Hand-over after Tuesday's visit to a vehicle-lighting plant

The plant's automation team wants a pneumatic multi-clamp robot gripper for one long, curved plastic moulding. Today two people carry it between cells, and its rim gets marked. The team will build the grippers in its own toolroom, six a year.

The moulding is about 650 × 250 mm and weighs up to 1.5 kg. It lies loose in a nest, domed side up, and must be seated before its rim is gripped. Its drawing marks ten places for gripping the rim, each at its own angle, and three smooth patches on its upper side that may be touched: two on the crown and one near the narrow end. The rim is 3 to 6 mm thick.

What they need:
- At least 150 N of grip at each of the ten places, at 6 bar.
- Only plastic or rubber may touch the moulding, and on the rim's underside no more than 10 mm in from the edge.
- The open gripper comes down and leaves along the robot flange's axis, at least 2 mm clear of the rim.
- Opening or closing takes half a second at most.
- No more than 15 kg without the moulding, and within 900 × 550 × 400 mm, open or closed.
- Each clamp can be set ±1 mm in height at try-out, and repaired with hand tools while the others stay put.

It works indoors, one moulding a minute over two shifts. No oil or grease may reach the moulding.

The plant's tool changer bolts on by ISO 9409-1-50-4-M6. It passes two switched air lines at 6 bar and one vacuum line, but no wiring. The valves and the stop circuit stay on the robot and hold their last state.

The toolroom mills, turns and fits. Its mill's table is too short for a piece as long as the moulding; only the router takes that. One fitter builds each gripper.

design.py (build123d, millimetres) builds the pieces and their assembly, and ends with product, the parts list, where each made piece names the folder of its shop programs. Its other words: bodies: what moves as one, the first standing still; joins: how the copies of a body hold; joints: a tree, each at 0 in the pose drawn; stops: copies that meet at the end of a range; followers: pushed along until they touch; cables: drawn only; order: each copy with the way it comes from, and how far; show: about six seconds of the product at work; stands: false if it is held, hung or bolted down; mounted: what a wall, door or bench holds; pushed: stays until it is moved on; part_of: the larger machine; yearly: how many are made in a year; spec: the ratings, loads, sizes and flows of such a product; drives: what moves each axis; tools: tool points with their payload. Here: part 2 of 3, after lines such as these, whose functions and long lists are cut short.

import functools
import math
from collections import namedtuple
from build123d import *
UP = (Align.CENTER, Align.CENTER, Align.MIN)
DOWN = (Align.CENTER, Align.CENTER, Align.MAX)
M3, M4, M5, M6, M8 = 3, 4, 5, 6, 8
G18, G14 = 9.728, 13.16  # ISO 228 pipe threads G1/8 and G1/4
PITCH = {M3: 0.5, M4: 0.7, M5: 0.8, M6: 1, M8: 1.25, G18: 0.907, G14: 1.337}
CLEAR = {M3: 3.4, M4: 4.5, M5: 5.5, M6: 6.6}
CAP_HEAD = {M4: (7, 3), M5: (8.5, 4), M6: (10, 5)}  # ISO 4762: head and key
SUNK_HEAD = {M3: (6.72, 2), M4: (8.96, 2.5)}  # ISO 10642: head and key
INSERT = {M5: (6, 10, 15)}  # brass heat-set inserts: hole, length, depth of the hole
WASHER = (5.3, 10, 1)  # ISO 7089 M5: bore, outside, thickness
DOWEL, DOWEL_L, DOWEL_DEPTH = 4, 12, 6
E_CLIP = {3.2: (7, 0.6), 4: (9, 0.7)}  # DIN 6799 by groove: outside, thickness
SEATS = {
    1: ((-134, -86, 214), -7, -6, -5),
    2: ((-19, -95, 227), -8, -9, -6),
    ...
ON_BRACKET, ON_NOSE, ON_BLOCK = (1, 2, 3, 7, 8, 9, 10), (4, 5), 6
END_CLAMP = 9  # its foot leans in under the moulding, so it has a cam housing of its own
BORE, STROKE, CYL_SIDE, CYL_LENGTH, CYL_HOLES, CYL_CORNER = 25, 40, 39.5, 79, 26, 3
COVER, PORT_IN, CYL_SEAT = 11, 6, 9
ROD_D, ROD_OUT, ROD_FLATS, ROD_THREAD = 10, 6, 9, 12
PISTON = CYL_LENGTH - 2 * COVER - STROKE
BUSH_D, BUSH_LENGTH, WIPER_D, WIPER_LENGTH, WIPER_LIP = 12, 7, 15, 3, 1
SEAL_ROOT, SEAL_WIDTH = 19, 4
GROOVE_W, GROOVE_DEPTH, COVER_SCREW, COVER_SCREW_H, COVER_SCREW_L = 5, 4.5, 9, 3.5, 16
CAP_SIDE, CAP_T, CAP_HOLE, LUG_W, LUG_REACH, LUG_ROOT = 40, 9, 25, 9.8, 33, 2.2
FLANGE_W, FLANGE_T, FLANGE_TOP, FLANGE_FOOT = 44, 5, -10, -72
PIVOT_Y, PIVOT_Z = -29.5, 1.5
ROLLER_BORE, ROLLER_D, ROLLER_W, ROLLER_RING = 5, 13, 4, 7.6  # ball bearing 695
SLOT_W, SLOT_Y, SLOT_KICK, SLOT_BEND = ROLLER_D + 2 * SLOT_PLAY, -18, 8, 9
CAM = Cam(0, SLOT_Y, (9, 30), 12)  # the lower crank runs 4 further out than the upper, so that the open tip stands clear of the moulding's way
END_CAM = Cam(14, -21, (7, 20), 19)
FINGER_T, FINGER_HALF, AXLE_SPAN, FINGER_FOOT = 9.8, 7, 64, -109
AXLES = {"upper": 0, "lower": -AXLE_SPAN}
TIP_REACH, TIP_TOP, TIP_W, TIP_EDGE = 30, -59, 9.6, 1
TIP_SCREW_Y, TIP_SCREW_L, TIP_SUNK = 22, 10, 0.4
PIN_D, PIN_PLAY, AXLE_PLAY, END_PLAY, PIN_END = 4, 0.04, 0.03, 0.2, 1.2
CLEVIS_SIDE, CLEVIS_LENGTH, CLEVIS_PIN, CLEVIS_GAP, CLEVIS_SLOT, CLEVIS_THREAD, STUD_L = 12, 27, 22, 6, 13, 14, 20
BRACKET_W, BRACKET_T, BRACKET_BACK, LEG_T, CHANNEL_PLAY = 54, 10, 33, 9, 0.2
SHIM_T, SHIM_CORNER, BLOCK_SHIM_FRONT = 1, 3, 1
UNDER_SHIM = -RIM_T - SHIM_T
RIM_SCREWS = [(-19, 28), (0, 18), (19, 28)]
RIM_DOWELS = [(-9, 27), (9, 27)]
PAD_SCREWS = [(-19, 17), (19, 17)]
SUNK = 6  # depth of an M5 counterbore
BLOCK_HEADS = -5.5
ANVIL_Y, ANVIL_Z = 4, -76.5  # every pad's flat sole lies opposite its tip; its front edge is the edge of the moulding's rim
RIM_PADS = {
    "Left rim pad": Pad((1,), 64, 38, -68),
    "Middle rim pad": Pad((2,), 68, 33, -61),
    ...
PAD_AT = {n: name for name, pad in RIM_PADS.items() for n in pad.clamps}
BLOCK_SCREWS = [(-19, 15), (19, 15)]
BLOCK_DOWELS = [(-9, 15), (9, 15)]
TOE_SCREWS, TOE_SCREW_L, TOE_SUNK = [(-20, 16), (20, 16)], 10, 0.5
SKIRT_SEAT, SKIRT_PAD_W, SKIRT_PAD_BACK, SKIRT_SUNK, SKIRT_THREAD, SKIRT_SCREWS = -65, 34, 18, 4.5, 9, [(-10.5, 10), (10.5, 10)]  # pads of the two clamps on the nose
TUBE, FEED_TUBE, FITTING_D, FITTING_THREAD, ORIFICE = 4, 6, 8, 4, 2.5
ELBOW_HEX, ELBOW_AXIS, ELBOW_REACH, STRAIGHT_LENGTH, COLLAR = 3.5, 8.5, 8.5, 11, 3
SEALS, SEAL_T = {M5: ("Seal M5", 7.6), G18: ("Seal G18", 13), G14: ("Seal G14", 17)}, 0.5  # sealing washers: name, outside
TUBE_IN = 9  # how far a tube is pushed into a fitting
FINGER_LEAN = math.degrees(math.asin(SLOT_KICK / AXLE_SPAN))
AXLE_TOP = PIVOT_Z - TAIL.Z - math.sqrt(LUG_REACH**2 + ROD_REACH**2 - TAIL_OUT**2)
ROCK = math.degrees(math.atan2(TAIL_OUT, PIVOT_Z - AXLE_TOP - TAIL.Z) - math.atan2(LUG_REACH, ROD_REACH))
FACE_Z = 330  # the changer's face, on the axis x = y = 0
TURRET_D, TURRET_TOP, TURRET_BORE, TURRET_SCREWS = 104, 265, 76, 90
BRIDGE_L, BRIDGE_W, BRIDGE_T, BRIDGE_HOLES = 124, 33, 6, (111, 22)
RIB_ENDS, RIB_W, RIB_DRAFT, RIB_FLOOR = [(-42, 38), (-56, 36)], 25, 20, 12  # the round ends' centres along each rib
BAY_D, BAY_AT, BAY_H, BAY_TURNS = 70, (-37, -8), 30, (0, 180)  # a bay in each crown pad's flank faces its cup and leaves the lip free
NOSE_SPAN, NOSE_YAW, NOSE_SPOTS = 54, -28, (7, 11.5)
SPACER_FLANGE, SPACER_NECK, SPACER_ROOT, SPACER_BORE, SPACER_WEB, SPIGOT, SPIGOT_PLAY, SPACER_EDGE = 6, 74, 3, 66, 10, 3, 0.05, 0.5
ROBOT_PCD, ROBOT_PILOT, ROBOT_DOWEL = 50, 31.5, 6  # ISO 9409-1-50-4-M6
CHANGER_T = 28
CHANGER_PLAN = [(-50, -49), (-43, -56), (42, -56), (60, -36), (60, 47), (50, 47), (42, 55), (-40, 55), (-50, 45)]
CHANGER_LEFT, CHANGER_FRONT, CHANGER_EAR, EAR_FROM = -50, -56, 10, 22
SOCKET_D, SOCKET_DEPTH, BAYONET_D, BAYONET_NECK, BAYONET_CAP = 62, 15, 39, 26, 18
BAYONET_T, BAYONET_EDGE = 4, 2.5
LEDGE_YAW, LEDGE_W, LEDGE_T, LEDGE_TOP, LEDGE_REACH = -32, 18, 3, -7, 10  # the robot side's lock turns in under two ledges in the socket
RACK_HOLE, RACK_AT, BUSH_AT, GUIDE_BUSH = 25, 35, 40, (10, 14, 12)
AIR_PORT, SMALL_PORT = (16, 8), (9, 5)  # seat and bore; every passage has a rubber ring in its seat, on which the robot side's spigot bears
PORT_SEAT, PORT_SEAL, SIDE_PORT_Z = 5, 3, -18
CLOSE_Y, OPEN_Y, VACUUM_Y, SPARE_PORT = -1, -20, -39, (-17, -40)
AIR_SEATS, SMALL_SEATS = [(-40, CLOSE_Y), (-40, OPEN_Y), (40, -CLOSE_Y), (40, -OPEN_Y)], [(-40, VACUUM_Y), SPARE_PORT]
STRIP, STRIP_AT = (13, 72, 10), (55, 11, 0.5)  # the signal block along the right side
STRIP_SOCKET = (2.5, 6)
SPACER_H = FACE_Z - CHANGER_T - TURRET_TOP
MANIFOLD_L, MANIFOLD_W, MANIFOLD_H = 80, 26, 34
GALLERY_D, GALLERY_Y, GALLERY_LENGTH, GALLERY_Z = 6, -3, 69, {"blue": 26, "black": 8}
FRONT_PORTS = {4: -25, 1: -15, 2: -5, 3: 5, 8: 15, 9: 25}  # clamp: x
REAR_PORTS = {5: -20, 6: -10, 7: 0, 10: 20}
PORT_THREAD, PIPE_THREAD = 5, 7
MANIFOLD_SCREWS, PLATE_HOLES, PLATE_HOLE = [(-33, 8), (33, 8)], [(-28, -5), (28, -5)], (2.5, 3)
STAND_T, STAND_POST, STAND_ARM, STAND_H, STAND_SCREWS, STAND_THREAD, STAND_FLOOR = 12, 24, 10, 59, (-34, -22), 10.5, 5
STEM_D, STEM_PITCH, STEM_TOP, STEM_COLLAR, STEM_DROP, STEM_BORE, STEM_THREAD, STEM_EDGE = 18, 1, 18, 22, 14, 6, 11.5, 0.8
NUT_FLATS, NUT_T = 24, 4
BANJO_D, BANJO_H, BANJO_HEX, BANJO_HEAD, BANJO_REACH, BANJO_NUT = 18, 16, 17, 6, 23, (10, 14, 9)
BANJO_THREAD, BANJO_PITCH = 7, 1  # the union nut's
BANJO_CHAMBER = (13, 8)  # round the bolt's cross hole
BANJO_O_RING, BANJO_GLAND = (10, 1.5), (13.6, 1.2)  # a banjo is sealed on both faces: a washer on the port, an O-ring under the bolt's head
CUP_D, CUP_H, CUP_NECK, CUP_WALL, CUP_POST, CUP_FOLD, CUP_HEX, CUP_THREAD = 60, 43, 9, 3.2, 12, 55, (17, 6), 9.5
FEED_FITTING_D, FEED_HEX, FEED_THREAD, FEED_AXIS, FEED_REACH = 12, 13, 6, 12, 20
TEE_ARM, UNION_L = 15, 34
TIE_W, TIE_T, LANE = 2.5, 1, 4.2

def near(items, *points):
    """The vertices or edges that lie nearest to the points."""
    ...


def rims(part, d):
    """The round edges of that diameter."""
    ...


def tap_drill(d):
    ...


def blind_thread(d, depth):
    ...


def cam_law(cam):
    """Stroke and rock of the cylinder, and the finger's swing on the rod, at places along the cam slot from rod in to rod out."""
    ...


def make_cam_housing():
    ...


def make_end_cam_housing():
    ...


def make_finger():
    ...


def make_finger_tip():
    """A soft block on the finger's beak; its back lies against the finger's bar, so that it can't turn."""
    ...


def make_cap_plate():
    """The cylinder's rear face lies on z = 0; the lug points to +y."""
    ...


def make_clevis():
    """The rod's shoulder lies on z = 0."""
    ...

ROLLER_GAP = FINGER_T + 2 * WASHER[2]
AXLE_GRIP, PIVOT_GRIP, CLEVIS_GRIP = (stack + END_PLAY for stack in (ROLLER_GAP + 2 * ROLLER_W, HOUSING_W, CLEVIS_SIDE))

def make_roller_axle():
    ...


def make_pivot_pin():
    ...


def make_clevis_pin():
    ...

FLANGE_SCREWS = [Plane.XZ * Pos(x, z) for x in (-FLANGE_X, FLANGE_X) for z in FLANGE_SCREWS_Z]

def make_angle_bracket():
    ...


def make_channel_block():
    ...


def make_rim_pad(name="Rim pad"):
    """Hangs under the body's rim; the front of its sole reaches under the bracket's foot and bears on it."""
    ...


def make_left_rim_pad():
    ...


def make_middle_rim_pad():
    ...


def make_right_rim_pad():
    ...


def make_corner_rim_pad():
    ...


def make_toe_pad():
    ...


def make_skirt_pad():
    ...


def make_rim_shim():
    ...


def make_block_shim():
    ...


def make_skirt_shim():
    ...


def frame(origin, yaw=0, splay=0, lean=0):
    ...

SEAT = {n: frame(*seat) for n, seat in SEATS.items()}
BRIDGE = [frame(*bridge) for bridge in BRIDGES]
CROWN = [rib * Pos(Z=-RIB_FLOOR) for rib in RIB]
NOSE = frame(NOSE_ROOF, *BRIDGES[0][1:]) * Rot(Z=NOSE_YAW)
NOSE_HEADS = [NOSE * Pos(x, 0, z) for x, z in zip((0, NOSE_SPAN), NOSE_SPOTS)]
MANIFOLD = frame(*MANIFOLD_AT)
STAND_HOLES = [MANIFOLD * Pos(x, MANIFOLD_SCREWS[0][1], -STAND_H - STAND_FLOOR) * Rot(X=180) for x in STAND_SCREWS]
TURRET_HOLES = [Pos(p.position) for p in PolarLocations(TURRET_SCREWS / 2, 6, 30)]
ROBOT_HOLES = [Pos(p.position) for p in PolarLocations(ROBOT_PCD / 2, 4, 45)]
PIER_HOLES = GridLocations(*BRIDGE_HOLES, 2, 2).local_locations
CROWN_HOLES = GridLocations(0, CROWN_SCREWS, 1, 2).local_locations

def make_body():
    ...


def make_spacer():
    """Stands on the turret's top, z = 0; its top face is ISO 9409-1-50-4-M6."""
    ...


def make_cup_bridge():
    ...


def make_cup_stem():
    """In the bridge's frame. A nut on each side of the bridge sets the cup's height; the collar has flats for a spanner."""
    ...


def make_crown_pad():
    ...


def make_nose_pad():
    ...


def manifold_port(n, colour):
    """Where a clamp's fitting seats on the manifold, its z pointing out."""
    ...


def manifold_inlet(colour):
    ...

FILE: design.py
def make_manifold():
    with BuildPart() as manifold:
        Box(MANIFOLD_L, MANIFOLD_W, MANIFOLD_H, align=UP)
        with Locations(*MANIFOLD_SCREWS):
            Hole(CLEAR[M4] / 2)
        with Locations(*[(x, y, MANIFOLD_H) for x, y in PLATE_HOLES]):
            Hole(PLATE_HOLE[0] / 2, PLATE_HOLE[1])
        with Locations(*[manifold_inlet(colour) for colour in GALLERY_Z]):
            blind_thread(G18, PIPE_THREAD)
            Hole(GALLERY_D / 2, GALLERY_LENGTH)
        for ports, side in ((FRONT_PORTS, -1), (REAR_PORTS, 1)):
            with Locations(*[manifold_port(n, colour) for n in ports for colour in GALLERY_Z]):
                Hole(M5 / 2, PORT_THREAD)
                Hole(tap_drill(M5) / 2, MANIFOLD_W / 2 - side * GALLERY_Y)
    return manifold.part


def make_manifold_stand():
    """In the manifold's frame: a post on the body, with an arm under the manifold."""
    left, y = -MANIFOLD_L / 2, MANIFOLD_SCREWS[0][1]
    with BuildPart() as stand:
        with BuildSketch(Plane.XZ.offset(-y)) as side:
            Polygon((left, 0), (left, -STAND_H), (left + STAND_POST, -STAND_H), (left + STAND_POST, -STAND_ARM), (-left, -STAND_ARM), (-left, 0), align=None)
            fillet(near(side.vertices(), (left + STAND_POST, -STAND_ARM)), STAND_ARM)
        extrude(amount=STAND_T / 2, both=True)
        with Locations(*MANIFOLD_SCREWS):
            blind_thread(M4, STAND_THREAD)
        with Locations(*[(x, y, -STAND_H) for x in STAND_SCREWS]):
            blind_thread(M5, STAND_THREAD)
    return stand.part


# Bought parts

def cylinder_section():
    """The cylinder's outline, with sensor grooves on three sides; the ports face +x."""
    with BuildSketch() as section:
        Rectangle(CYL_SIDE, CYL_SIDE)
        chamfer(section.vertices(), CYL_CORNER)
        fillet(section.vertices(), CYL_CORNER)
        with Locations(*[Rot(Z=angle) * Pos(CYL_SIDE / 2, 0) for angle in (90, 180, 270)]):
            Rectangle(2 * GROOVE_DEPTH, GROOVE_W, mode=Mode.SUBTRACT)
        with GridLocations(CYL_HOLES, CYL_HOLES, 2, 2):
            Circle(M5 / 2, mode=Mode.SUBTRACT)
    return section.sketch


def cylinder_cover(outer, way):
    """A cover whose outer face lies at that height, with its port drilled through to the bore."""
    with BuildPart() as cover:
        extrude(Pos(Z=outer) * cylinder_section(), amount=way * COVER, dir=(0, 0, 1))
        with Locations(Plane.YZ * Pos(0, outer + way * PORT_IN, CYL_SIDE / 2)):
            Hole(M5 / 2, FITTING_THREAD + 0.5)
            Hole(ORIFICE / 2, 12)
        with Locations((10, 0, outer + way * COVER)):
            Hole(1, COVER - PORT_IN)
    return cover.part


def make_cylinder_barrel():
    """The rear face of the whole cylinder lies on z = 0, and the rod points to -z."""
    with BuildPart() as barrel:
        extrude(Pos(Z=-COVER) * cylinder_section(), amount=CYL_LENGTH - 2 * COVER, dir=(0, 0, -1))
        Hole(BORE / 2)
    return barrel.part


def make_cylinder_rear_cover():
    with BuildPart() as cover:
        add(cylinder_cover(0, -1))
        Hole(CYL_SEAT / 2, 2)
    return cover.part


def make_cylinder_front_cover():
    with BuildPart() as cover:
        add(cylinder_cover(-CYL_LENGTH, 1))
        with Locations((0, 0, -CYL_LENGTH)):
            Hole(BUSH_D / 2, COVER)
            with Locations((0, 0, WIPER_LIP)):
                Cylinder(WIPER_D / 2, WIPER_LENGTH, align=UP, mode=Mode.SUBTRACT)
            with GridLocations(CYL_HOLES, CYL_HOLES, 2, 2):
                Hole(COVER_SCREW / 2, COVER_SCREW_H)
    return cover.part


def make_cover_screw():
    """Holds the cylinder's front cover to its barrel."""
    with BuildPart() as screw:
        Cylinder(COVER_SCREW / 2 - 0.2, COVER_SCREW_H - 0.3, align=UP)
        chamfer(screw.edges().sort_by(Axis.Z)[-1], 0.4)
        Cylinder(M5 / 2, COVER_SCREW_L, align=DOWN)
        add(key_socket(5, COVER_SCREW_H, COVER_SCREW_H - 1), mode=Mode.SUBTRACT)
    return screw.part


def make_cylinder_rod():
    end = -CYL_LENGTH - ROD_OUT
    with BuildPart() as rod:
        with Locations((0, 0, -COVER)):
            Cylinder(BORE / 2 - 0.1, PISTON, align=DOWN)
            Cylinder(ROD_D / 2, -end - COVER, align=DOWN)
        add(make_piston_seal(), mode=Mode.SUBTRACT)
        with Locations((0, 0, end)):
            Hole(M6 / 2, ROD_THREAD)
            with GridLocations(ROD_FLATS + ROD_D, 0, 2, 1):
                Box(ROD_D, ROD_D, ROD_OUT - 1, align=UP, mode=Mode.SUBTRACT)
    return rod.part


def ring(inside, outside, low, length):
    with BuildPart() as tube:
        with BuildSketch(Plane.XY.offset(low)):
            Circle(outside / 2)
            Circle(inside / 2, mode=Mode.SUBTRACT)
        extrude(amount=length)
    return tube.part


def make_piston_seal():
    return ring(SEAL_ROOT, BORE + 0.8, -COVER - (PISTON + SEAL_WIDTH) / 2, SEAL_WIDTH)


def make_rod_bush():
    return ring(ROD_D + 0.06, BUSH_D, COVER - BUSH_LENGTH - CYL_LENGTH, BUSH_LENGTH)


def make_rod_seal():
    return ring(ROD_D - 0.5, WIPER_D, WIPER_LIP - CYL_LENGTH, WIPER_LENGTH)


def make_cam_roller():
    with BuildPart() as bearing:
        add(ring(ROLLER_BORE, ROLLER_D, 0, ROLLER_W))
        chamfer(rims(bearing, ROLLER_D), 0.2)
        for low in (0, ROLLER_W - 0.2):  # the shields lie below the rings' faces
            add(ring(ROLLER_RING, ROLLER_D - 2, low, 0.2), mode=Mode.SUBTRACT)
    return bearing.part


def make_e_clip(groove):
    outside, t = E_CLIP[groove]
    with BuildPart() as clip:
        with BuildSketch():
            Circle(outside / 2)
            Circle(groove / 2, mode=Mode.SUBTRACT)
            Rectangle(outside, 0.8 * groove, align=(Align.MIN, Align.CENTER), mode=Mode.SUBTRACT)
        extrude(amount=t)
    return clip.part


def key_socket(flats, top, depth):
    with BuildPart() as socket:
        with BuildSketch(Plane.XY.offset(top)):
            RegularPolygon(flats / 2, 6, major_radius=False)
        extrude(amount=-depth)
    return socket.part


def make_cap_screw(d, length):
    head, key = CAP_HEAD[d]
    with BuildPart() as screw:
        Cylinder(head / 2, d, align=UP)
        Cylinder(d / 2, length, align=DOWN)
        ends = screw.edges().filter_by(GeomType.CIRCLE).sort_by(Axis.Z)
        chamfer([ends[0], ends[-1]], d / 10)
        add(key_socket(key, d, 0.55 * d), mode=Mode.SUBTRACT)
    return screw.part


def make_sunk_screw(d, length):
    head, key = SUNK_HEAD[d]
    with BuildPart() as screw:
        Cone(d / 2, head / 2, (head - d) / 2, align=DOWN)
        Cylinder(d / 2, length, align=DOWN)
        add(key_socket(key, 0, 0.65 * key), mode=Mode.SUBTRACT)
    return screw.part


def make_insert(d):
    outside, length, _ = INSERT[d]
    return ring(d, outside, -length, length)


def make_rod_stud():
    with BuildPart() as stud:
        Cylinder(M6 / 2, STUD_L, align=DOWN)
        chamfer(rims(stud, M6), 0.6)
        add(key_socket(3, 0, 3.5), mode=Mode.SUBTRACT)
    return stud.part


def make_dowel(d, length):
    with BuildPart() as dowel:
        Cylinder(d / 2, length, align=UP)
        chamfer(rims(dowel, d), d / 10)
    return dowel.part


def make_washer():
    inside, outside, t = WASHER
    return ring(inside, outside, 0, t)


def make_sealing_washer(size):
    return ring(size + 0.1, SEALS[size][1], 0, SEAL_T)


def make_elbow_stud(thread=M5, d=FITTING_D, length=FITTING_THREAD, flats=FITTING_D):
    """The hexagon seats on z = 0; the tube goes into the elbow from +x."""
    with BuildPart() as stud:
        add(key_socket(flats, ELBOW_HEX, ELBOW_HEX))
        Cylinder(thread / 2, length, align=DOWN)
        Cylinder(d / 4, ELBOW_HEX + 2, align=UP)
        Hole(d * ORIFICE / FITTING_D / 2)
    return stud.part


def make_elbow_body(tube=TUBE, d=FITTING_D, axis=ELBOW_AXIS, reach=ELBOW_REACH):
    with BuildPart() as body:
        with Locations((0, 0, ELBOW_HEX)):
            Cylinder(d / 2 - 0.4, axis - ELBOW_HEX, align=UP)
        with Locations(Plane.YZ * Pos(0, axis, -d / 2)):
            Cylinder(d / 2, reach + d / 2, align=UP)
        chamfer(body.faces().sort_by(Axis.X)[0].edges(), 0.3)
        with Locations((0, 0, ELBOW_HEX)):
            Hole(d / 4, 2)
            Cylinder(d * ORIFICE / FITTING_D / 2, axis - ELBOW_HEX, align=UP, mode=Mode.SUBTRACT)
        with Locations(Plane.YZ * Pos(0, axis, -tube / 2)):
            Cylinder(tube / 2 + 0.1, 2 * reach, align=UP, mode=Mode.SUBTRACT)
    return body.part


def make_collar(tube=TUBE, d=FITTING_D):
    """A push-in fitting's release collar, standing on the fitting's mouth."""
    with BuildPart() as collar:
        Cylinder(tube / 2 + 1, COLLAR, align=UP)
        with Locations((0, 0, COLLAR)):
            Cylinder(d / 2, COLLAR - 1, align=DOWN)
        Hole(tube / 2 + 0.1)
    return collar.part


def make_straight_fitting(thread=M5, tube=TUBE, d=FITTING_D, length=FITTING_THREAD):
    with BuildPart() as fitting:
        Cylinder(d / 2 - 0.1, STRAIGHT_LENGTH, align=UP)
        if thread == G18:  # the miniature one is driven by a key inside
            add(key_socket(FEED_HEX, 6, 6))
        Cylinder(thread / 2, length, align=DOWN)
        Hole(d * ORIFICE / FITTING_D / 2)
        with Locations((0, 0, STRAIGHT_LENGTH)):
            Hole(tube / 2 + 0.1, STRAIGHT_LENGTH - 1)
    return fitting.part


def side_port(y):
    return Pos(CHANGER_LEFT, y, SIDE_PORT_Z) * Rot(Y=-90)


PLUG_PORT = Pos(SPARE_PORT[0], CHANGER_FRONT, SIDE_PORT_Z) * Rot(X=90)


def make_changer_plate():
    """The coupling face lies on z = 0; the underside is ISO 9409-1-50-4-M6."""
    with BuildPart() as plate:
        with BuildSketch():
            Polygon(*CHANGER_PLAN, align=None)
            with Locations((0, -CHANGER_FRONT - 2), (0, CHANGER_FRONT + 2)):
                Circle(6, mode=Mode.SUBTRACT)
        extrude(amount=-CHANGER_T)
        chamfer(plate.faces().sort_by(Axis.Z)[-1].edges().filter_by(GeomType.LINE).group_by(Axis.Y)[0], 1.5)
        with Locations((0, CHANGER_FRONT + 2, -1)):  # the release pin
            Cylinder(5.5, CHANGER_T - 1, align=DOWN)
            Box(6, 7, CHANGER_T - 1, align=(Align.CENTER, Align.MIN, Align.MAX))
        with Locations(*[Rot(Z=angle) for angle in (0, 180)]):  # two thin ears hang the tool in its rack
            with Locations((EAR_FROM, -EAR_FROM, -CHANGER_EAR)):
                Box(50, 50, CHANGER_T, align=(Align.MIN, Align.MAX, Align.MAX), mode=Mode.SUBTRACT)
            with Locations((RACK_AT, -RACK_AT)):
                Hole(RACK_HOLE / 2)
            with Locations((0, BUSH_AT)):
                Hole(GUIDE_BUSH[1] / 2, GUIDE_BUSH[2])
        Hole(SOCKET_D / 2, SOCKET_DEPTH)
        with BuildSketch(Plane.XY.offset(LEDGE_TOP)):
            Rectangle(SOCKET_D + 1, LEDGE_W, rotation=LEDGE_YAW)
            Circle(SOCKET_D / 2 - LEDGE_REACH, mode=Mode.SUBTRACT)
        extrude(amount=-LEDGE_T)
        with Locations(STRIP_AT):
            Box(*STRIP, align=DOWN, mode=Mode.SUBTRACT)
        for places, (seat, bore) in ((AIR_SEATS, AIR_PORT), (SMALL_SEATS, SMALL_PORT)):
            with Locations(*places):
                Hole(seat / 2, PORT_SEAT)
                Hole(bore / 2, 3 - SIDE_PORT_Z)
        with Locations(PLUG_PORT, *[side_port(y) for y in (CLOSE_Y, OPEN_Y, VACUUM_Y)]):
            Hole(G18 / 2, PIPE_THREAD + 2)
            Hole(2.4, 16)
        with Locations((0, 0, -CHANGER_T)):
            Hole(ROBOT_PILOT / 2, SPIGOT + 1)
            with Locations(*ROBOT_HOLES):
                Hole(M6 / 2, 11)
            with Locations((ROBOT_PCD / 2, 0)):
                Hole(ROBOT_DOWEL / 2, 8)
    return plate.part


def make_changer_bayonet():
    with BuildPart() as bayonet:
        Cylinder(BAYONET_D / 2, BAYONET_T, align=DOWN)
        fillet(bayonet.edges().sort_by(Axis.Z)[-1], BAYONET_EDGE)
        Cylinder(BAYONET_NECK / 2, SOCKET_DEPTH, align=DOWN)
        add(ring(BAYONET_CAP, BAYONET_CAP + 1.5, -1.5, 1.5), mode=Mode.SUBTRACT)
        with PolarLocations(BAYONET_CAP / 2 + 1, 3):
            Hole(1.5, 2)
    return bayonet.part


def make_changer_strip():
    with BuildPart() as strip:
        Box(*STRIP, align=DOWN)
        with GridLocations(0, STRIP[1] / 4, 1, 4):
            Hole(STRIP_SOCKET[0] / 2, STRIP_SOCKET[1])
    return strip.part


def make_changer_bush():
    inside, outside, length = GUIDE_BUSH
    return ring(inside, outside, -length, length)


def make_changer_seal(seat, bore):
    return ring(bore, seat, -PORT_SEAT, PORT_SEAL)


def make_stem_nut():
    with BuildPart() as nut:
        add(key_socket(NUT_FLATS, NUT_T, NUT_T))
        Hole(STEM_D / 2)
    return nut.part


def make_screw_plug():
    with BuildPart() as plug:
        Cylinder(G18 / 2, 8, align=DOWN)
        Cylinder(7, 3, align=UP)
        chamfer(plug.edges().group_by(Axis.Z)[-1], 0.5)
        add(key_socket(5, 3, 5), mode=Mode.SUBTRACT)
    return plug.part


BANJO_OUT = Pos(Z=BANJO_H / 2) * Rot(Y=90)


def make_banjo_ring():
    with BuildPart() as banjo:
        Cylinder(BANJO_D / 2, BANJO_H, align=UP)
        chamfer(rims(banjo, BANJO_D), 1.5)
        with Locations(BANJO_OUT):
            Cylinder(BANJO_NUT[0] / 2, BANJO_REACH - 2, align=UP)
            Cylinder(2, BANJO_REACH, align=UP, mode=Mode.SUBTRACT)
        Hole(G18 / 2 + 0.1)
        with Locations((0, 0, BANJO_H / 2)):
            Cylinder(BANJO_CHAMBER[0] / 2, BANJO_CHAMBER[1], mode=Mode.SUBTRACT)
        with Locations((0, 0, BANJO_H)):
            Hole(BANJO_GLAND[0] / 2, BANJO_GLAND[1])
    return banjo.part


def make_banjo_seal():
    inside, cord = BANJO_O_RING
    with BuildPart() as o_ring:
        with Locations((0, 0, BANJO_H - BANJO_GLAND[1] / 2)):
            Torus((inside + cord) / 2, cord / 2)
    return o_ring.part


def make_banjo_bolt():
    with BuildPart() as bolt:
        add(key_socket(BANJO_HEX, BANJO_H + BANJO_HEAD, BANJO_HEAD))
        with Locations((0, 0, BANJO_H)):
            Cone(BANJO_HEX / 2 + 1.5 * BANJO_HEAD, BANJO_HEX / 2 - 0.5, BANJO_HEAD, align=UP, mode=Mode.INTERSECT)
            Cylinder(G18 / 2, BANJO_H + FEED_THREAD, align=DOWN)
            Cylinder(2.5, BANJO_H + FEED_THREAD, align=DOWN, mode=Mode.SUBTRACT)
        with Locations(BANJO_OUT):
            Hole(2, BANJO_D)
    return bolt.part


def make_banjo_nut():
    thread, outside, length = BANJO_NUT
    with BuildPart() as nut:
        with BuildSketch():
            RegularPolygon(outside / 2, 12)
        extrude(amount=length)
        chamfer(nut.faces().sort_by(Axis.Z)[-1].edges(), 1)
        Hole(thread / 2, BANJO_THREAD)
        Hole(FEED_TUBE / 2 + 0.1)
    return nut.part


def make_cup_fitting():
    flats, high = CUP_HEX
    with BuildPart() as fitting:
        add(key_socket(flats, 0, high))
        Cylinder(G14 / 2, CUP_THREAD, align=UP)
        chamfer(fitting.faces().sort_by(Axis.Z)[-1].edges(), 0.8)
        Cylinder(CUP_POST / 2, high + CUP_NECK, align=DOWN)
        Hole(STEM_BORE / 2)
    return fitting.part


def make_cup():
    top, r, fold = -CUP_HEX[1], CUP_POST / 2 + CUP_WALL, (CUP_H - CUP_NECK) / 1.6
    neck = top - CUP_NECK
    outside = [(r, top), (r, neck), (CUP_FOLD / 2, neck - 0.45 * fold), (CUP_FOLD / 2, neck - 0.55 * fold), (r + 0.12 * CUP_D, neck - fold), (CUP_D / 2, top - CUP_H)]
    with BuildPart() as cup:
        with BuildSketch(Plane.XZ):
            Polygon(*outside, *[(x - CUP_WALL, z) for x, z in reversed(outside)], align=None)
        revolve(axis=Axis.Z)
    return cup.part


def make_tee():
    """The run lies along x and the branch along +z."""
    arms = [Rot(Y=angle) for angle in (-90, 0, 90)]
    with BuildPart() as tee:
        Box(FEED_FITTING_D, FEED_FITTING_D - 2, FEED_FITTING_D - 2)
        with Locations(*arms):
            Cylinder(FEED_FITTING_D / 2 - 1.5, TEE_ARM, align=UP)
            with Locations((0, 0, TEE_ARM)):
                Cylinder(FEED_FITTING_D / 2, 7, align=DOWN)
            with Locations((0, 0, TEE_ARM)):
                Hole(FEED_TUBE / 2, TUBE_IN)
        Box(2 * TEE_ARM, 4, 4, mode=Mode.SUBTRACT)
        Cylinder(1.9, TEE_ARM, align=UP, mode=Mode.SUBTRACT)
    return tee.part


def make_union():
    with BuildPart() as union:
        add(ring(FEED_TUBE, FEED_FITTING_D, -UNION_L / 2, UNION_L))
        add(ring(FEED_TUBE - 2, FEED_TUBE, TUBE_IN - UNION_L / 2, UNION_L - 2 * TUBE_IN))
        for low, length in ((-3, 6), (UNION_L / 2 - COLLAR, 1), (COLLAR - 1 - UNION_L / 2, 1)):
            add(ring(FEED_FITTING_D - 3, FEED_FITTING_D, low, length), mode=Mode.SUBTRACT)
    return union.part


def make_tie(lanes):
    """Drawn tight round that many pairs of tubes side by side; the bundle runs along z."""
    wide, high = (lanes - 1) * LANE + TUBE, LANE + TUBE
    with BuildPart() as tie:
        with BuildSketch():
            RectangleRounded(wide + 2 * TIE_T, high + 2 * TIE_T, TUBE / 2 - 0.1 + TIE_T)
            RectangleRounded(wide, high, TUBE / 2 - 0.1, mode=Mode.SUBTRACT)
        extrude(amount=TIE_W / 2, both=True)
        with Locations((-wide / 2 - TIE_T / 2, 0)):
            Box(3, 4, 4.5, align=(Align.MAX, Align.CENTER, Align.CENTER))
    return tie.part


# Air lines. There is no wire on the tool. Three circuits come from the robot through the changer:
#   open, 6 bar:   changer elbow, blue 6 mm feed, upper gallery, a blue 4 mm tube to each cylinder's rear port
#   close, 6 bar:  changer fitting, black 6 mm feed, lower gallery, a black 4 mm tube to each cylinder's rod port
#   vacuum:        changer banjo, clear 6 mm tube, tee, a banjo on each cup stem
# The 5/2 valve, its throttles and check valve, the ejector and the stop circuit are on the robot.
WAYS = {  # places that the pairs of tubes pass
    "fan": (118, -17, 298), "stem": (122, -47, 278), "bend": (103, -68, 262), "right": (47, -72, 253), "middle": (3, -68, 252), "two": (-31, -77, 252),
    "drop two": (-54, -102, 244), "fork": (-52, -67, 250), "one": (-81, -77, 246), "drop one": (-98, -95, 240), "left": (-85, -61, 241), "sag": (-99, -56, 239), "window": (-151, -28, 234),
    "pier": (-194, -15, 225), "cross": (-230, -13, 211), "drop four": (-266, -48, 189), "behind": (149, -23, 294), "bridge": (173, -49, 274), "three": (182, -84, 260),
    "drop three": (164, -127, 251), "boss": (201, -67, 255), "eight": (237, -87, 234), "nine": (192, 8, 294), "over": (237, -3, 270), "drop nine": (287, -7, 228),
    "rear": (97, 97, 294), "under": (25, 86, 282), "back": (-21, 71, 276), "well": (-76, 64, 268), "split": (-127, 66, 258), "six": (-164, 90, 233),
    "five": (-159, 51, 243), "slope": (-199, 19, 229), "sweep": (-263, -5, 194), "drop five": (-292, 30, 175), "loop": (113, 104, 299), "arch": (59, 113, 294),
    "emerge": (-8, 110, 273), "drop seven": (-41, 135, 257), "ten": (160, 97, 292), "drop ten": (156, 129, 265),
}
FEEDS = {  # places that the 6 mm tubes pass
    "open": [(-50, -31, 258), (-23, -52, 246), (20, -57, 247), (66, -46, 243), (90, -24, 260)],
    "close": [(-106, 23, 282), (-130, 46, 258), (-135, 75, 238), (-113, 94, 238), (-77, 90, 258)],
    "onward": [(19, 89, 267), (65, 85, 275)],
    "drop": [],
    "left cup": [(-89, -63, 234), (-113, -59, 242), (-133, -39, 257)],
    "right cup": [(-14, -56, 255), (22, -60, 258), (56, -67, 263), (79, -69, 271), (104, -65, 278), (130, -53, 282)],
}
ELBOW_RISE = {1: (46, 80), 2: (35, 80), 3: (45, 79), 4: (42, 79), 5: (17, 71), 6: (18, 51), 7: (26, 62), 8: (7, 74), 9: (20, 82), 10: (53, 80)}  # upper, lower
SWIVEL = {"left cup": -88, "right cup": -116, "lower inlet": 103, "upper inlet": -123, "open": 183, "vacuum": 182}
TEE_AT, UNION_AT = ((-49, -55, 245), -3, -22, -21), (-32, 87, 265)
ROUTES = {  # clamp: its ways from the manifold on; pairs that share a way lie side by side in this order
    6: "rear, under, back, well, split, six", 5: "rear, under, back, well, split, five, slope, cross, sweep, drop five",
    4: "fan, stem, bend, right, middle, fork, left, sag, window, pier, cross, drop four", 1: "fan, stem, bend, right, middle, fork, one, drop one",
    2: "fan, stem, bend, right, middle, two, drop two", 3: "behind, bridge, three, drop three", 8: "behind, bridge, boss, eight", 9: "nine, over, drop nine",
    7: "loop, arch, emerge, drop seven", 10: "ten, drop ten",
}
BLUE_ONLY = ("fan", "behind", "nine", "six", "drop nine")
TIED = ("stem", "right", "middle", "drop two", "drop one", "left", "sag", "cross", "drop four", "bridge", "drop three", "boss", "over", "well", "split", "drop five", "loop", "arch", "drop seven")
PORT_SIDE = {1: 1, 2: -1, 3: 1, 4: 1, 5: -1, 6: -1, 7: -1, 8: -1, 9: -1, 10: -1}
TEE = frame(*TEE_AT)
UNION = Pos(*UNION_AT) * Rot(Y=90)

GROUND = Pos(Z=-(SEAT[5] * make_cam_housing()).bounding_box().min.Z)
PLACES, BODIES, JOINS = {}, {"frame": []}, []


def fit(piece, *places, body="frame"):
    """Places copies of a piece on a body, and gives their names."""
    copies = PLACES.setdefault(piece, [])
    names = [f"{piece}-{len(copies) + k + 1}" for k in range(len(places))]
    copies += [GROUND * place for place in places]
    BODIES.setdefault(body, []).extend(names)
    return names


def spot(place):
    return tuple((GROUND * place).position)


def way(place, x=0, y=0, z=1):
    return tuple((place * Pos(x, y, z)).position - place.position)


def put(copies, place, travel=30, along=(0, 0, 1)):
    """A step of the order: the copies come in from that direction of the place."""
    return {"put": copies, "from": way(place, *along), "travel": travel}


def drive_in(piece, *places, body="frame", travel=30):
    return put(fit(piece, *places, body=body), places[0], travel)


def press_in(piece, into, *places, body="frame"):
    copies = fit(piece, *places, body=body)
    JOINS.extend([copy, *into, "press"] for copy in copies)
    return put(copies, places[0])


def with_inserts(piece, place, mouths, travel):
    """The steps that give a pad its inserts and bring it in from below."""
    plastic = fit(piece, place)
    group = f"{plastic[0].lower()} with inserts"
    return [{"group": group, "steps": [{"put": plastic}, press_in("Insert M5", plastic, *[place * mouth for mouth in mouths])]}, put([f"@{group}"], place, travel, (0, 0, -1))]


def both_ends(place, grip):
    return [place * Rot(Y=angle) * Pos(Z=grip / 2) for angle in (90, -90)]


def clip_on(piece, place, grip, body):
    return [put(fit(piece, end, body=body), end, 6, (-1, 0, 0)) for end in both_ends(place, grip)]


def seal(port, size, body="frame"):
    """Lays a sealing washer on a port: the step, and the seat that it gives."""
    return drive_in(SEALS[size][0], port, body=body, travel=8), port * Pos(Z=SEAL_T)


def elbow(port, body="frame", feed=False):
    """Screws an elbow into a port: the steps, and the mouth where its tube leaves."""
    washer, place = seal(port, G18 if feed else M5, body)
    kind, axis, reach = ("Feed elbow", FEED_AXIS, FEED_REACH) if feed else ("Elbow", ELBOW_AXIS, ELBOW_REACH)
    mouth = place * Pos(reach, 0, axis) * Rot(Y=90)
    halves = fit(f"{kind} stud", place, body=body) + fit(f"{kind} body", place, body=body)
    JOINS.append([*halves, "press"])  # its maker snaps the body onto the stud, where it swivels stiffly on an O-ring
    return [washer, put(halves + fit(f"{kind} collar", mouth, body=body), place, 8)], mouth * Pos(Z=COLLAR)


def straight(port, kind="Fitting", size=M5):
    washer, place = seal(port, size)
    mouth = place * Pos(Z=STRAIGHT_LENGTH)
    return [washer, put(fit(f"{kind} body", place) + fit(f"{kind} collar", mouth), place, 8)], mouth * Pos(Z=COLLAR)


def banjo(port):
    washer, place = seal(port, G18)
    nut = place * BANJO_OUT * Pos(Z=BANJO_REACH - BANJO_NUT[2])
    parts = fit("Banjo ring", place) + fit("Banjo seal", place) + fit("Banjo bolt", place) + fit("Banjo nut", nut)
    return [washer, put(parts, place, 10)], nut * Pos(Z=BANJO_NUT[2])


def linkage(n):
    """The frames of clamp n with its rod in: pivot, cylinder, clevis, clevis pin and finger."""
    pivot = SEAT[n] * Pos(0, PIVOT_Y, PIVOT_Z)
    cylinder = pivot * Rot(X=-ROCK) * Pos(0, -LUG_REACH, -CAP_T / 2)
    clevis = cylinder * Pos(Z=-CYL_LENGTH - ROD_OUT)
    return pivot, cylinder, clevis, clevis * Pos(Z=-CLEVIS_PIN), SEAT[n] * Pos(0, SLOT_Y, AXLE_TOP) * Rot(X=-FINGER_LEAN)


MOUTHS, HOUSINGS = {}, {}

def build_clamp(n):
    """The steps that build clamp n on its bracket, block or seat."""
    seat, (pivot, cylinder, clevis, pin, finger) = SEAT[n], linkage(n)
    on_cylinder, on_rod, on_finger = (f"{link} {n}" for link in ("cylinder", "rod", "finger"))
    axles, outward = [finger * Pos(Z=z) for z in AXLES.values()], (0, -1, 0)
    side = PORT_SIDE[n]
    barrel = cylinder * Rot(Z=90 - 90 * side)
    lever = fit("Finger", finger, body=on_finger)
    HOUSINGS[n] = fit("End cam housing" if n == END_CLAMP else "Cam housing", seat)
    steps = [
        {"group": f"cam {n}", "steps": [
            {"put": HOUSINGS[n]},
            {"group": on_finger, "steps": [
                {"put": lever},
                drive_in("Finger tip", finger, body=on_finger),
                drive_in("Tip screw", finger * Pos(0, TIP_SCREW_Y, TIP_TOP - TIP_SUNK), body=on_finger)]},
            put([f"@{on_finger}"], seat, 70, outward),
            drive_in("Roller axle", *[axle * Rot(Y=90) for axle in axles], body=on_finger),
            *[drive_in("Washer", end, body=on_finger, travel=12) for axle in axles for end in both_ends(axle, FINGER_T)],
            *[drive_in("Cam roller", end, body=f"{level} rollers {n}", travel=12) for level, axle in zip(AXLES, axles) for end in both_ends(axle, ROLLER_GAP + END_PLAY / 2)],
            *[step for axle in axles for step in clip_on("Axle clip", axle, AXLE_GRIP, on_finger)]]},
        put([f"@cam {n}"], seat, 20, outward),
        drive_in("Washer", *[seat * hole * Pos(Z=FLANGE_T) for hole in FLANGE_SCREWS], travel=45),
        drive_in("Screw M5x14", *[seat * hole * Pos(Z=FLANGE_T + WASHER[2]) for hole in FLANGE_SCREWS], travel=45),
    ]
    unit = [copy for piece in ("Cylinder barrel", "Cylinder rear cover", "Cylinder front cover", "Rod bush", "Rod seal") for copy in fit(piece, barrel, body=on_cylinder)]
    unit += fit("Cover screw", *[cylinder * hole * Pos(Z=COVER_SCREW_H - CYL_LENGTH) * Rot(X=180) for hole in GridLocations(CYL_HOLES, CYL_HOLES, 2, 2)], body=on_cylinder)
    unit += fit("Cylinder rod", cylinder, body=on_rod) + fit("Piston seal", cylinder, body=on_rod)
    fittings = []
    for colour, z, angle in zip(("blue", "black"), (-PORT_IN, PORT_IN - CYL_LENGTH), ELBOW_RISE[n]):
        aim = (0, math.cos(math.radians(angle)), math.sin(math.radians(angle)))
        step, MOUTHS[n, colour, "cylinder"] = elbow(cylinder * Plane((side * CYL_SIDE / 2, 0, z), aim, (side, 0, 0)).location, on_cylinder)
        fittings += step
    return steps + [
        {"group": on_cylinder, "steps": [
            {"put": unit},
            drive_in("Cap plate", cylinder, body=on_cylinder),
            drive_in("Screw M5x18", *[cylinder * hole * Pos(Z=CAP_T) for hole in GridLocations(CYL_HOLES, CYL_HOLES, 2, 2)], body=on_cylinder),
            drive_in("Rod stud", clevis * Pos(Z=ROD_THREAD - STUD_L - 1) * Rot(X=180), body=on_rod),
            put(fit("Clevis", clevis, body=on_rod), clevis, 20, (0, 0, -1)),
            *fittings]},
        put([f"@{on_cylinder}"], cylinder, 30, outward),
        drive_in("Pivot pin", pivot * Rot(Y=90)),
        *clip_on("Pin clip", pivot * Rot(X=90), PIVOT_GRIP, "frame"),
        drive_in("Clevis pin", pin * Rot(Y=90), body=on_rod),
        *clip_on("Pin clip", pin, CLEVIS_GRIP, on_rod),
    ]


def mount_clamp(n, body):
    seat, below = SEAT[n], (0, 0, -1)
    if n in ON_NOSE:
        heads = [seat * Pos(x, y, ANVIL_Z + SKIRT_SUNK) * Rot(X=180) for x, y in SKIRT_SCREWS]
        shim = fit("Skirt shim", seat * Pos(Z=SKIRT_SEAT - SHIM_T))
        return [put(shim, seat, 20, below), put(fit("Skirt pad", seat), seat, 20, below), drive_in("Screw M4x14", *heads), *build_clamp(n)]
    if n == ON_BLOCK:
        block = fit("Channel block", seat)
        return [
            {"group": f"clamp {n}", "steps": [
                {"put": block},
                press_in("Short dowel", block, *[seat * Pos(x, y, UNDER_SHIM - DOWEL_DEPTH) for x, y in BLOCK_DOWELS]),
                drive_in("Block shim", seat * Pos(Z=UNDER_SHIM)),
                put(fit("Toe pad", seat), seat, 20, below),
                drive_in("Toe screw", *[seat * Pos(x, y, ANVIL_Z + TOE_SUNK) * Rot(X=180) for x, y in TOE_SCREWS]),
                *build_clamp(n)]},
            put([f"@clamp {n}"], seat, 30, below),
            drive_in("Screw M5x12", *[seat * Pos(x, y, BLOCK_HEADS) for x, y in BLOCK_SCREWS]),
        ]
    return [
        press_in("Short dowel", body, *[seat * Pos(x, y, -DOWEL_DEPTH) for x, y in RIM_DOWELS]),
        drive_in("Rim shim", seat),
        drive_in("Angle bracket", seat),
        drive_in("Screw M5x18", *[seat * Pos(x, y, BRACKET_T) for x, y in RIM_SCREWS]),
        put(fit("Rim shim", seat * Pos(Z=UNDER_SHIM)), seat, 25, below),
        *with_inserts(PAD_AT[n], seat, [Pos(x, y, UNDER_SHIM) for x, y in PAD_SCREWS], 25),
        drive_in("Screw M5x25", *[seat * Pos(x, y, BRACKET_T - SUNK) for x, y in PAD_SCREWS]),
        *build_clamp(n),
    ]


def build_tool():
    """Places every piece but the tee, the union and the ties, in the order of assembly."""
    home, turret, changer, below = Pos(), Pos(Z=TURRET_TOP), Pos(Z=FACE_Z), (0, 0, -1)
    body = fit("Body", home)
    steps = [{"put": body}, *with_inserts("Nose pad", NOSE, [Pos(), Pos(NOSE_SPAN, 0)], 80), drive_in("Screw M5x18", NOSE_HEADS[0]), drive_in("Screw M5x25", NOSE_HEADS[1])]
    for crown, turn in zip(CROWN, BAY_TURNS):
        steps += [*with_inserts("Crown pad", crown * Rot(Z=turn), CROWN_HOLES, 30), drive_in("Screw M5x25", *[crown * hole * Pos(Z=RIB_FLOOR) for hole in CROWN_HOLES])]
    for n in SEATS:
        steps += mount_clamp(n, body)

    spacer = fit("Spacer", turret)
    steps += [
        press_in("Short dowel", body, turret * Pos(TURRET_SCREWS / 2, 0, -DOWEL_DEPTH)),
        put(spacer, turret),
        drive_in("Screw M5x14", *[turret * hole * Pos(Z=SPACER_FLANGE) for hole in TURRET_HOLES], travel=40),
        press_in("Changer dowel", spacer, turret * Pos(ROBOT_PCD / 2, 0, SPACER_H - DOWEL_DEPTH)),
    ]
    for k, bridge in enumerate(BRIDGE):
        washer, cup = seal(bridge * Pos(Z=-BRIDGE_T - STEM_DROP) * Rot(X=180), G14)
        head, MOUTHS["cup", k] = banjo(bridge * Pos(Z=STEM_TOP) * Rot(Z=SWIVEL[("left cup", "right cup")[k]]))
        steps += [
            {"group": f"bridge {k + 1}", "steps": [
                {"put": fit("Cup stem", bridge)}, drive_in("Stem nut", bridge * Pos(Z=-BRIDGE_T - NUT_T)), drive_in("Cup bridge", bridge), drive_in("Stem nut", bridge), *head]},
            put([f"@bridge {k + 1}"], bridge),
            drive_in("Screw M5x14", *[bridge * hole for hole in PIER_HOLES]),
            washer,
            put(fit("Cup fitting", cup * Rot(X=180)) + fit("Cup", cup * Rot(X=180)), cup),
        ]

    lower, MOUTHS["inlet", "black"] = elbow(MANIFOLD * manifold_inlet("black") * Rot(Z=SWIVEL["lower inlet"]), feed=True)
    upper, MOUTHS["inlet", "blue"] = banjo(MANIFOLD * manifold_inlet("blue") * Rot(Z=SWIVEL["upper inlet"]))
    fittings = lower + upper
    for colour in GALLERY_Z:
        for n in SEATS:
            port = MANIFOLD * manifold_port(n, colour)
            step, MOUTHS[n, colour, "manifold"] = elbow(port * Rot(Z=-10)) if n == 9 else straight(port)
            fittings += step
    steps += [
        drive_in("Manifold stand", MANIFOLD),
        drive_in("Screw M5x14", *STAND_HOLES),
        {"group": "manifold", "steps": [{"put": fit("Manifold", MANIFOLD)}, *fittings]},
        put(["@manifold"], MANIFOLD),
        drive_in("Screw M4x40", *[MANIFOLD * Pos(x, y, MANIFOLD_H) for x, y in MANIFOLD_SCREWS], travel=45),
    ]

    unit = fit("Changer plate", changer) + fit("Changer bayonet", changer) + fit("Changer strip", changer * Pos(*STRIP_AT))
    unit += fit("Changer bush", *[changer * Pos(0, y) for y in (-BUSH_AT, BUSH_AT)]) + fit("Changer seal", *[changer * Pos(x, y) for x, y in AIR_SEATS])
    unit += fit("Vacuum seal", *[changer * Pos(x, y) for x, y in SMALL_SEATS])
    washer, plug = seal(changer * PLUG_PORT, G18)
    close, MOUTHS["close"] = straight(changer * side_port(CLOSE_Y), "Feed fitting", G18)
    opening, MOUTHS["open"] = elbow(changer * side_port(OPEN_Y) * Rot(Z=SWIVEL["open"]), feed=True)
    vacuum, MOUTHS["vacuum"] = banjo(changer * side_port(VACUUM_Y) * Rot(Z=SWIVEL["vacuum"]))
    return steps + [
        {"group": "changer", "steps": [{"put": unit}, washer, drive_in("Screw plug", plug), *close, *opening, *vacuum]},
        put(["@changer"], changer, 60),
        drive_in("Screw M6x20", *[turret * hole * Pos(Z=SPACER_H - SPACER_WEB) * Rot(X=180) for hole in ROBOT_HOLES], travel=80),
    ]


def route(n):
    return ROUTES[n].split(", ")


def way_frame(name):
    """A way's frame: z along its bundle, y upward; and the clamps whose tubes pass it, from right to left."""
    users, run = [n for n in ROUTES if name in route(n)], Vector()
    for n in users:
        points = [MOUTHS[n, "blue", "manifold"].position, *[Vector(WAYS[w]) for w in route(n)], MOUTHS[n, "blue", "cylinder"].position]
        before, here, after = points[route(n).index(name):][:3]
        run += (here - before).normalized() + (after - here).normalized()
    return Plane(WAYS[name], Vector(0, 0, 1).cross(run), run).location, users


def tube(d, finish, start, between, end, body="frame"):
    """A tube from inside one fitting's mouth to inside another's."""
    first = [["frame", spot(start * Pos(Z=z)), way(start)] for z in (-TUBE_IN, 0)]
    last = [[body, spot(end * Pos(Z=z)), way(end, z=-1)] for z in (0, -TUBE_IN)]
    return {"d": d, "finish": finish, "through": first + between + last}


def lay_tubes():
    cables = []
    for n in SEATS:
        for colour, level in (("blue", LANE / 2), ("black", -LANE / 2)):
            between = []
            for name in [name for name in route(n) if colour == "blue" or name not in BLUE_ONLY]:
                place, users = way_frame(name)
                lane = place * Pos((users.index(n) - (len(users) - 1) / 2) * LANE, level)
                between += [["frame", spot(lane * Pos(Z=z)), way(lane)] for z in ((-TIE_W / 2, TIE_W / 2) if name in TIED else (0,))]
            cables.append(tube(TUBE, TUBES[colour], MOUTHS[n, colour, "manifold"], between, MOUTHS[n, colour, "cylinder"], f"cylinder {n}"))
    left, branch, right = (TEE * Rot(Y=angle) * Pos(Z=TEE_ARM) for angle in (-90, 0, 90))
    for name, colour, start, end in (
        ("open", "blue", MOUTHS["open"], MOUTHS["inlet", "blue"]),
        ("close", "black", MOUTHS["close"], UNION_ENDS[1]), ("onward", "black", UNION_ENDS[0], MOUTHS["inlet", "black"]),
        ("drop", "clear", MOUTHS["vacuum"], branch), ("left cup", "clear", left, MOUTHS["cup", 0]), ("right cup", "clear", right, MOUTHS["cup", 1]),
    ):
        points = [start.position, *map(Vector, FEEDS[name]), end.position]
        between = [["frame", spot(Pos(b)), tuple(((b - a).normalized() + (c - b).normalized()).normalized())] for a, b, c in zip(points, points[1:], points[2:])]
        cables.append(tube(FEED_TUBE, TUBES[colour], start, between, end))
    return cables


def tie_tubes():
    steps = [put(fit("Tee", TEE), Pos(), 40, (-1, -1, 0.3)), put(fit("Union", UNION), Pos())]
    for name in TIED:
        place, users = way_frame(name)
        steps.append({"put": fit(("Single tie", "Double tie", "Triple tie")[len(users) - 1], place), "in_place": "tied"})
    return steps


BLUE = "#1f62d0 plastic"
TUBES = {"blue": BLUE, "black": "black plastic", "clear": "clear"}
UNION_ENDS = [UNION * Rot(Y=angle) * Pos(Z=UNION_L / 2) for angle in (0, 180)]
ORDER = build_tool() + tie_tubes()


def copies(piece, shape):
    return [place * shape for place in PLACES[piece]]


if __name__ == "__main__":
    assembly = Compound(children=[
        *copies("Body", make_body()),  # Body
        *copies("Spacer", make_spacer()),  # Spacer
        *copies("Cup bridge", make_cup_bridge()),  # Cup bridge
        *copies("Cup stem", make_cup_stem()),  # Cup stem
        *copies("Manifold", make_manifold()),  # Manifold
        *copies("Manifold stand", make_manifold_stand()),  # Manifold stand
        *copies("Rim shim", make_rim_shim()),  # Rim shim
        *copies("Block shim", make_block_shim()),  # Block shim
        *copies("Skirt shim", make_skirt_shim()),  # Skirt shim
        *copies("Angle bracket", make_angle_bracket()),  # Angle bracket
        *copies("Channel block", make_channel_block()),  # Channel block
        *copies("Cam housing", make_cam_housing()),  # Cam housing
        *copies("End cam housing", make_end_cam_housing()),  # End cam housing
        *copies("Cap plate", make_cap_plate()),  # Cap plate
        *copies("Clevis", make_clevis()),  # Clevis
        *copies("Finger", make_finger()),  # Finger
        *copies("Finger tip", make_finger_tip()),  # Finger tip
        *copies("Roller axle", make_roller_axle()),  # Roller axle
        *copies("Pivot pin", make_pivot_pin()),  # Pivot pin
        *copies("Clevis pin", make_clevis_pin()),  # Clevis pin
        *copies("Rim pad", make_rim_pad()),  # Rim pad
        *copies("Left rim pad", make_left_rim_pad()),  # Left rim pad
        *copies("Middle rim pad", make_middle_rim_pad()),  # Middle rim pad
        *copies("Right rim pad", make_right_rim_pad()),  # Right rim pad
        *copies("Corner rim pad", make_corner_rim_pad()),  # Corner rim pad
        *copies("Toe pad", make_toe_pad()),  # Toe pad
        *copies("Skirt pad", make_skirt_pad()),  # Skirt pad
        *copies("Crown pad", make_crown_pad()),  # Crown pad
        *copies("Nose pad", make_nose_pad()),  # Nose pad
        *copies("Cylinder barrel", make_cylinder_barrel()),  # Cylinder barrel
        *copies("Cylinder rear cover", make_cylinder_rear_cover()),  # Cylinder rear cover
        *copies("Cylinder front cover", make_cylinder_front_cover()),  # Cylinder front cover
        *copies("Cover screw", make_cover_screw()),  # Cover screw
        *copies("Cylinder rod", make_cylinder_rod()),  # Cylinder rod
        *copies("Piston seal", make_piston_seal()),  # Piston seal
        *copies("Rod bush", make_rod_bush()),  # Rod bush
        *copies("Rod seal", make_rod_seal()),  # Rod seal
        *copies("Cam roller", make_cam_roller()),  # Cam roller
        *copies("Tip screw", make_sunk_screw(M3, TIP_SCREW_L)),  # Tip screw
        *copies("Toe screw", make_sunk_screw(M4, TOE_SCREW_L)),  # Toe screw
        *copies("Insert M5", make_insert(M5)),  # Insert M5
        *copies("Rod stud", make_rod_stud()),  # Rod stud
        *copies("Screw M4x14", make_cap_screw(M4, 14)),  # Screw M4x14
        *copies("Screw M4x40", make_cap_screw(M4, 40)),  # Screw M4x40
        *copies("Screw M5x12", make_cap_screw(M5, 12)),  # Screw M5x12
        *copies("Screw M5x14", make_cap_screw(M5, 14)),  # Screw M5x14
        *copies("Screw M5x18", make_cap_screw(M5, 18)),  # Screw M5x18
        *copies("Screw M5x25", make_cap_screw(M5, 25)),  # Screw M5x25
        *copies("Screw M6x20", make_cap_screw(M6, 20)),  # Screw M6x20
        *copies("Washer", make_washer()),  # Washer
        *copies("Axle clip", make_e_clip(4)),  # Axle clip
        *copies("Pin clip", make_e_clip(3.2)),  # Pin clip
        *copies("Short dowel", make_dowel(DOWEL, DOWEL_L)),  # Short dowel
        *copies("Changer dowel", make_dowel(ROBOT_DOWEL, DOWEL_L)),  # Changer dowel
        *copies("Elbow stud", make_elbow_stud()),  # Elbow stud
        *copies("Elbow body", make_elbow_body()),  # Elbow body
        *copies("Elbow collar", make_collar()),  # Elbow collar
        *copies("Fitting body", make_straight_fitting()),  # Fitting body
        *copies("Fitting collar", make_collar()),  # Fitting collar
        *copies("Feed elbow stud", make_elbow_stud(G18, FEED_FITTING_D, FEED_THREAD, FEED_HEX)),  # Feed elbow stud
        *copies("Feed elbow body", make_elbow_body(FEED_TUBE, FEED_FITTING_D, FEED_AXIS, FEED_REACH)),  # Feed elbow body
        *copies("Feed fitting body", make_straight_fitting(G18, FEED_TUBE, FEED_FITTING_D, FEED_THREAD)),  # Feed fitting body
        *copies("Feed elbow collar", make_collar(FEED_TUBE, FEED_FITTING_D)),  # Feed elbow collar
        *copies("Feed fitting collar", make_collar(FEED_TUBE, FEED_FITTING_D)),  # Feed fitting collar
        *copies("Banjo ring", make_banjo_ring()),  # Banjo ring
        *copies("Banjo seal", make_banjo_seal()),  # Banjo seal
        *copies("Banjo bolt", make_banjo_bolt()),  # Banjo bolt
        *copies("Banjo nut", make_banjo_nut()),  # Banjo nut
        *copies("Cup fitting", make_cup_fitting()),  # Cup fitting
        *copies("Cup", make_cup()),  # Cup
        *copies("Stem nut", make_stem_nut()),  # Stem nut
        *copies("Changer plate", make_changer_plate()),  # Changer plate
        *copies("Changer bayonet", make_changer_bayonet()),  # Changer bayonet
        *copies("Changer strip", make_changer_strip()),  # Changer strip
        *copies("Changer bush", make_changer_bush()),  # Changer bush
        *copies("Changer seal", make_changer_seal(*AIR_PORT)),  # Changer seal
        *copies("Vacuum seal", make_changer_seal(*SMALL_PORT)),  # Vacuum seal
        *copies("Screw plug", make_screw_plug()),  # Screw plug
        *copies("Seal M5", make_sealing_washer(M5)),  # Seal M5
        *copies("Seal G18", make_sealing_washer(G18)),  # Seal G18
        *copies("Seal G14", make_sealing_washer(G14)),  # Seal G14
        *copies("Tee", make_tee()),  # Tee
        *copies("Union", make_union()),  # Union
        *copies("Single tie", make_tie(1)),  # Single tie
        *copies("Double tie", make_tie(2)),  # Double tie
        *copies("Triple tie", make_tie(3)),  # Triple tie
    ])


def made(material, finish, *pieces):
    return {piece: {"folder": piece.lower().replace(" ", "_"), "material": material, "finish": finish} for piece in pieces}


def thread(d, place, length, male=False, pitch=None):
    """A thread that runs from the place down its z."""
    return {"male": male, "d": d, "pitch": pitch or PITCH[d], "from": tuple(place.position), "to": tuple((place * Pos(Z=-length)).position)}


def unit(name, parts):
    """The pieces of a bought unit: material, finish, grams and threads of each."""
    return {piece: {"bought": name, "material": material, "finish": finish, "grams": grams, **({"threads": threads} if threads else {})} for piece, (material, finish, grams, *threads) in parts.items()}


def cylinder_port(z):
    return thread(M5, Pos(CYL_SIDE / 2, 0, z) * Rot(Y=90), FITTING_THREAD + 0.5)


PIECES = {
    **made("aluminium 6061-T6", "aluminium", "Body", "Spacer", "Cup bridge", "Cup stem", "Manifold stand", "Rim shim", "Block shim", "Skirt shim"),
    **made("aluminium 6061-T6", "anodised aluminium", "Angle bracket", "Channel block", "Manifold"),
    **made("aluminium 7075-T6", "anodised aluminium", "Cap plate", "Clevis", "Finger"),
    **made("aluminium 7075-T6", "#7d7448 anodised aluminium", "Cam housing", "End cam housing"),
    **made("alloy steel 42CrMo4", "blackened steel", "Roller axle", "Pivot pin", "Clevis pin"),
    **made("acetal (POM)", "white plastic", *RIM_PADS, "Toe pad", "Skirt pad", "Crown pad", "Nose pad"),
    **made("acetal (POM)", "black plastic", "Finger tip"),
    **{f"Screw {size}": {"bought": f"ISO4762 {size}"} for size in ("M4x14", "M4x40", "M5x12", "M5x14", "M5x18", "M5x25", "M6x20")},
    "Tip screw": {"bought": f"ISO10642 M3x{TIP_SCREW_L}"}, "Rod stud": {"bought": f"ISO4026 M6x{STUD_L}"}, "Cam roller": {"bought": "BEARING 695"},
    "Washer": {"bought": "ISO7089 M5", "finish": "blackened steel"}, "Axle clip": {"bought": "DIN6799 4"}, "Pin clip": {"bought": "DIN6799 3.2"},
    "Short dowel": {"bought": f"ISO2338 {DOWEL}x{DOWEL_L}"}, "Changer dowel": {"bought": f"ISO2338 {ROBOT_DOWEL}x{DOWEL_L}"},
    "Toe screw": {"bought": f"ISO10642 M4x{TOE_SCREW_L}"}, **{f"Insert M{d}": {"bought": f"INSERT M{d}x{length}"} for d, (_, length, _) in INSERT.items()},
    **unit(f"compact air cylinder ISO 21287, {BORE} x {STROKE}, double acting, 10 bar, inside thread M6", {
        "Cylinder barrel": ("aluminium", "#a9aeae anodised aluminium", 122, *[thread(M5, hole * Pos(Z=2 * COVER - CYL_LENGTH), COVER) for hole in GridLocations(CYL_HOLES, CYL_HOLES, 2, 2)]),
        "Cylinder rear cover": ("aluminium", "anodised aluminium", 36, cylinder_port(-PORT_IN), *[thread(M5, hole, COVER) for hole in GridLocations(CYL_HOLES, CYL_HOLES, 2, 2)]),
        "Cylinder front cover": ("aluminium", "anodised aluminium", 29, cylinder_port(PORT_IN - CYL_LENGTH)),
        "Cover screw": ("steel", "zinc steel", 3, thread(M5, Pos(), COVER_SCREW_L, True)),
        "Cylinder rod": ("stainless steel", "stainless steel", 44, thread(M6, Pos(Z=ROD_THREAD - CYL_LENGTH - ROD_OUT), ROD_THREAD)),
        "Piston seal": ("rubber NBR", "black rubber", 1), "Rod seal": ("rubber NBR", "black rubber", 0.3), "Rod bush": ("sintered bronze", "bronze", 2)}),
    **unit("miniature push-in elbow M5, 4 mm tube, swivelling, 10 bar", {
        "Elbow stud": ("brass", "nickel", 2, thread(M5, Pos(), FITTING_THREAD, True)), "Elbow body": ("pbt", "black plastic", 1), "Elbow collar": ("pom", BLUE, 0.1)}),
    **unit("miniature push-in fitting M5, 4 mm tube, inside hexagon, 10 bar", {
        "Fitting body": ("brass", "nickel", 3, thread(M5, Pos(), FITTING_THREAD, True)), "Fitting collar": ("pom", BLUE, 0.1)}),
    **unit("compact push-in elbow G1/8, 6 mm tube, swivelling, 10 bar", {
        "Feed elbow stud": ("brass", "nickel", 7, thread(G18, Pos(), FEED_THREAD, True)), "Feed elbow body": ("pbt", "black plastic", 3), "Feed elbow collar": ("pom", BLUE, 0.3)}),
    **unit("compact push-in fitting G1/8, 6 mm tube, straight, 10 bar", {
        "Feed fitting body": ("brass", "nickel", 10, thread(G18, Pos(), FEED_THREAD, True)), "Feed fitting collar": ("pom", BLUE, 0.3)}),
    **unit("banjo fitting G1/8 with union nut and O-ring, 6 mm tube", {
        "Banjo ring": ("aluminium", "aluminium", 9, thread(BANJO_NUT[0], BANJO_OUT * Pos(Z=BANJO_REACH - 2), BANJO_THREAD, True, BANJO_PITCH)),
        "Banjo bolt": ("aluminium", "#1668b8 anodised aluminium", 7, thread(G18, Pos(), FEED_THREAD, True)),
        "Banjo nut": ("aluminium", "#1668b8 anodised aluminium", 2, thread(BANJO_NUT[0], Pos(Z=BANJO_THREAD), BANJO_THREAD, pitch=BANJO_PITCH)),
        "Banjo seal": ("rubber NBR", "black rubber", 0.08)}),
    **unit("bellows suction cup 60 mm, 1.5 folds, nitrile, G1/4 male, 95 N", {
        "Cup fitting": ("brass", "nickel", 25, thread(G14, Pos(Z=CUP_THREAD), CUP_THREAD, True)), "Cup": ("rubber NBR", "black rubber", 19)}),
    **unit("robot tool changer, tool side, bayonet lock, G1/8 air ports, flange ISO 9409-1-50-4-M6", {
        "Changer plate": ("aluminium", "#1d1d20 anodised aluminium", 590, *[thread(M6, Pos(Z=11 - CHANGER_T) * hole, 11) for hole in ROBOT_HOLES],
                          *[thread(G18, port, PIPE_THREAD + 2) for port in (PLUG_PORT, *map(side_port, (CLOSE_Y, OPEN_Y, VACUUM_Y)))]),
        "Changer bayonet": ("hardened steel", "#7c7c7e steel", 81), "Changer strip": ("aluminium", "aluminium", 25), "Changer bush": ("hardened steel", "steel", 7),
        "Changer seal": ("rubber NBR", "black rubber", 0.5), "Vacuum seal": ("rubber NBR", "black rubber", 0.2)}),
    **unit("screw plug DIN908 G1/8, steel, hexagon socket 5", {"Screw plug": ("mild steel S235", "zinc steel", 7, thread(G18, Pos(), 8, True))}),
    **unit("thin panel nut M18x1, hexagon 24, 4 thick, brass", {"Stem nut": ("brass", "nickel", 8, thread(STEM_D, Pos(Z=NUT_T), NUT_T, pitch=STEM_PITCH))}),
    **{SEALS[size][0]: {"bought": f"sealing washer {name}, {SEAL_T} thick, polyamide", "material": "pa66", "finish": "black plastic", "grams": 0.03} for size, name in ((M5, "M5"), (G18, "G1/8"), (G14, "G1/4"))},
    **unit("tube tee with union nuts, 6 mm tube", {"Tee": ("pom", BLUE, 5)}),
    **unit("push-in union, 6 mm tube, 10 bar", {"Union": ("pbt", "black plastic", 4)}),
    **{f"{size} tie": {"bought": "low-head cable tie 2.5 x 100, nylon, 80 N", "material": "pa66", "finish": "natural white nylon", "grams": 0.3, "flexible": True} for size in ("Single", "Double", "Triple")},
}

# The slots set the cylinder's rock and the finger's swing at every point of the stroke; all ten clamps move together from the one manifold.
# The moulding's rim lies along the pads' front edges; at the end clamp it runs straight for 60, into the bay between the body's ears
# Rods out, tips, fingers and housings stand 3 or more clear of the rim's edge all along its way, which is the changer's axis.
# As the rods pull in, the tips swing under the rim, rise along the slots' straights and pinch it against the pads' soles, 8 in from its edge.
# The rim may be 2 to 16 thick; at the end clamp, which reaches 4 to 5 under it, 2 to 8.
# With no moulding there, the tips run on into the pads' reliefs, and the upper cranks draw them back between the cheeks.
CAMS = {n: END_CAM if n == END_CLAMP else CAM for n in SEATS}
LAWS = {n: cam_law(cam) for n, cam in CAMS.items()}
POSES = [{f"{joint} {n}": value for n in SEATS for joint, value in zip(("stroke", "rock", "swing"), LAWS[n][k])} for k in range(len(LAWS[1]))]
SHOW = [{"move": after, "seconds": 3 * abs(after["stroke 1"] - before["stroke 1"]) / STROKE, "steady": True} for run in (POSES, POSES[::-1]) for before, after in zip(run, run[1:])]
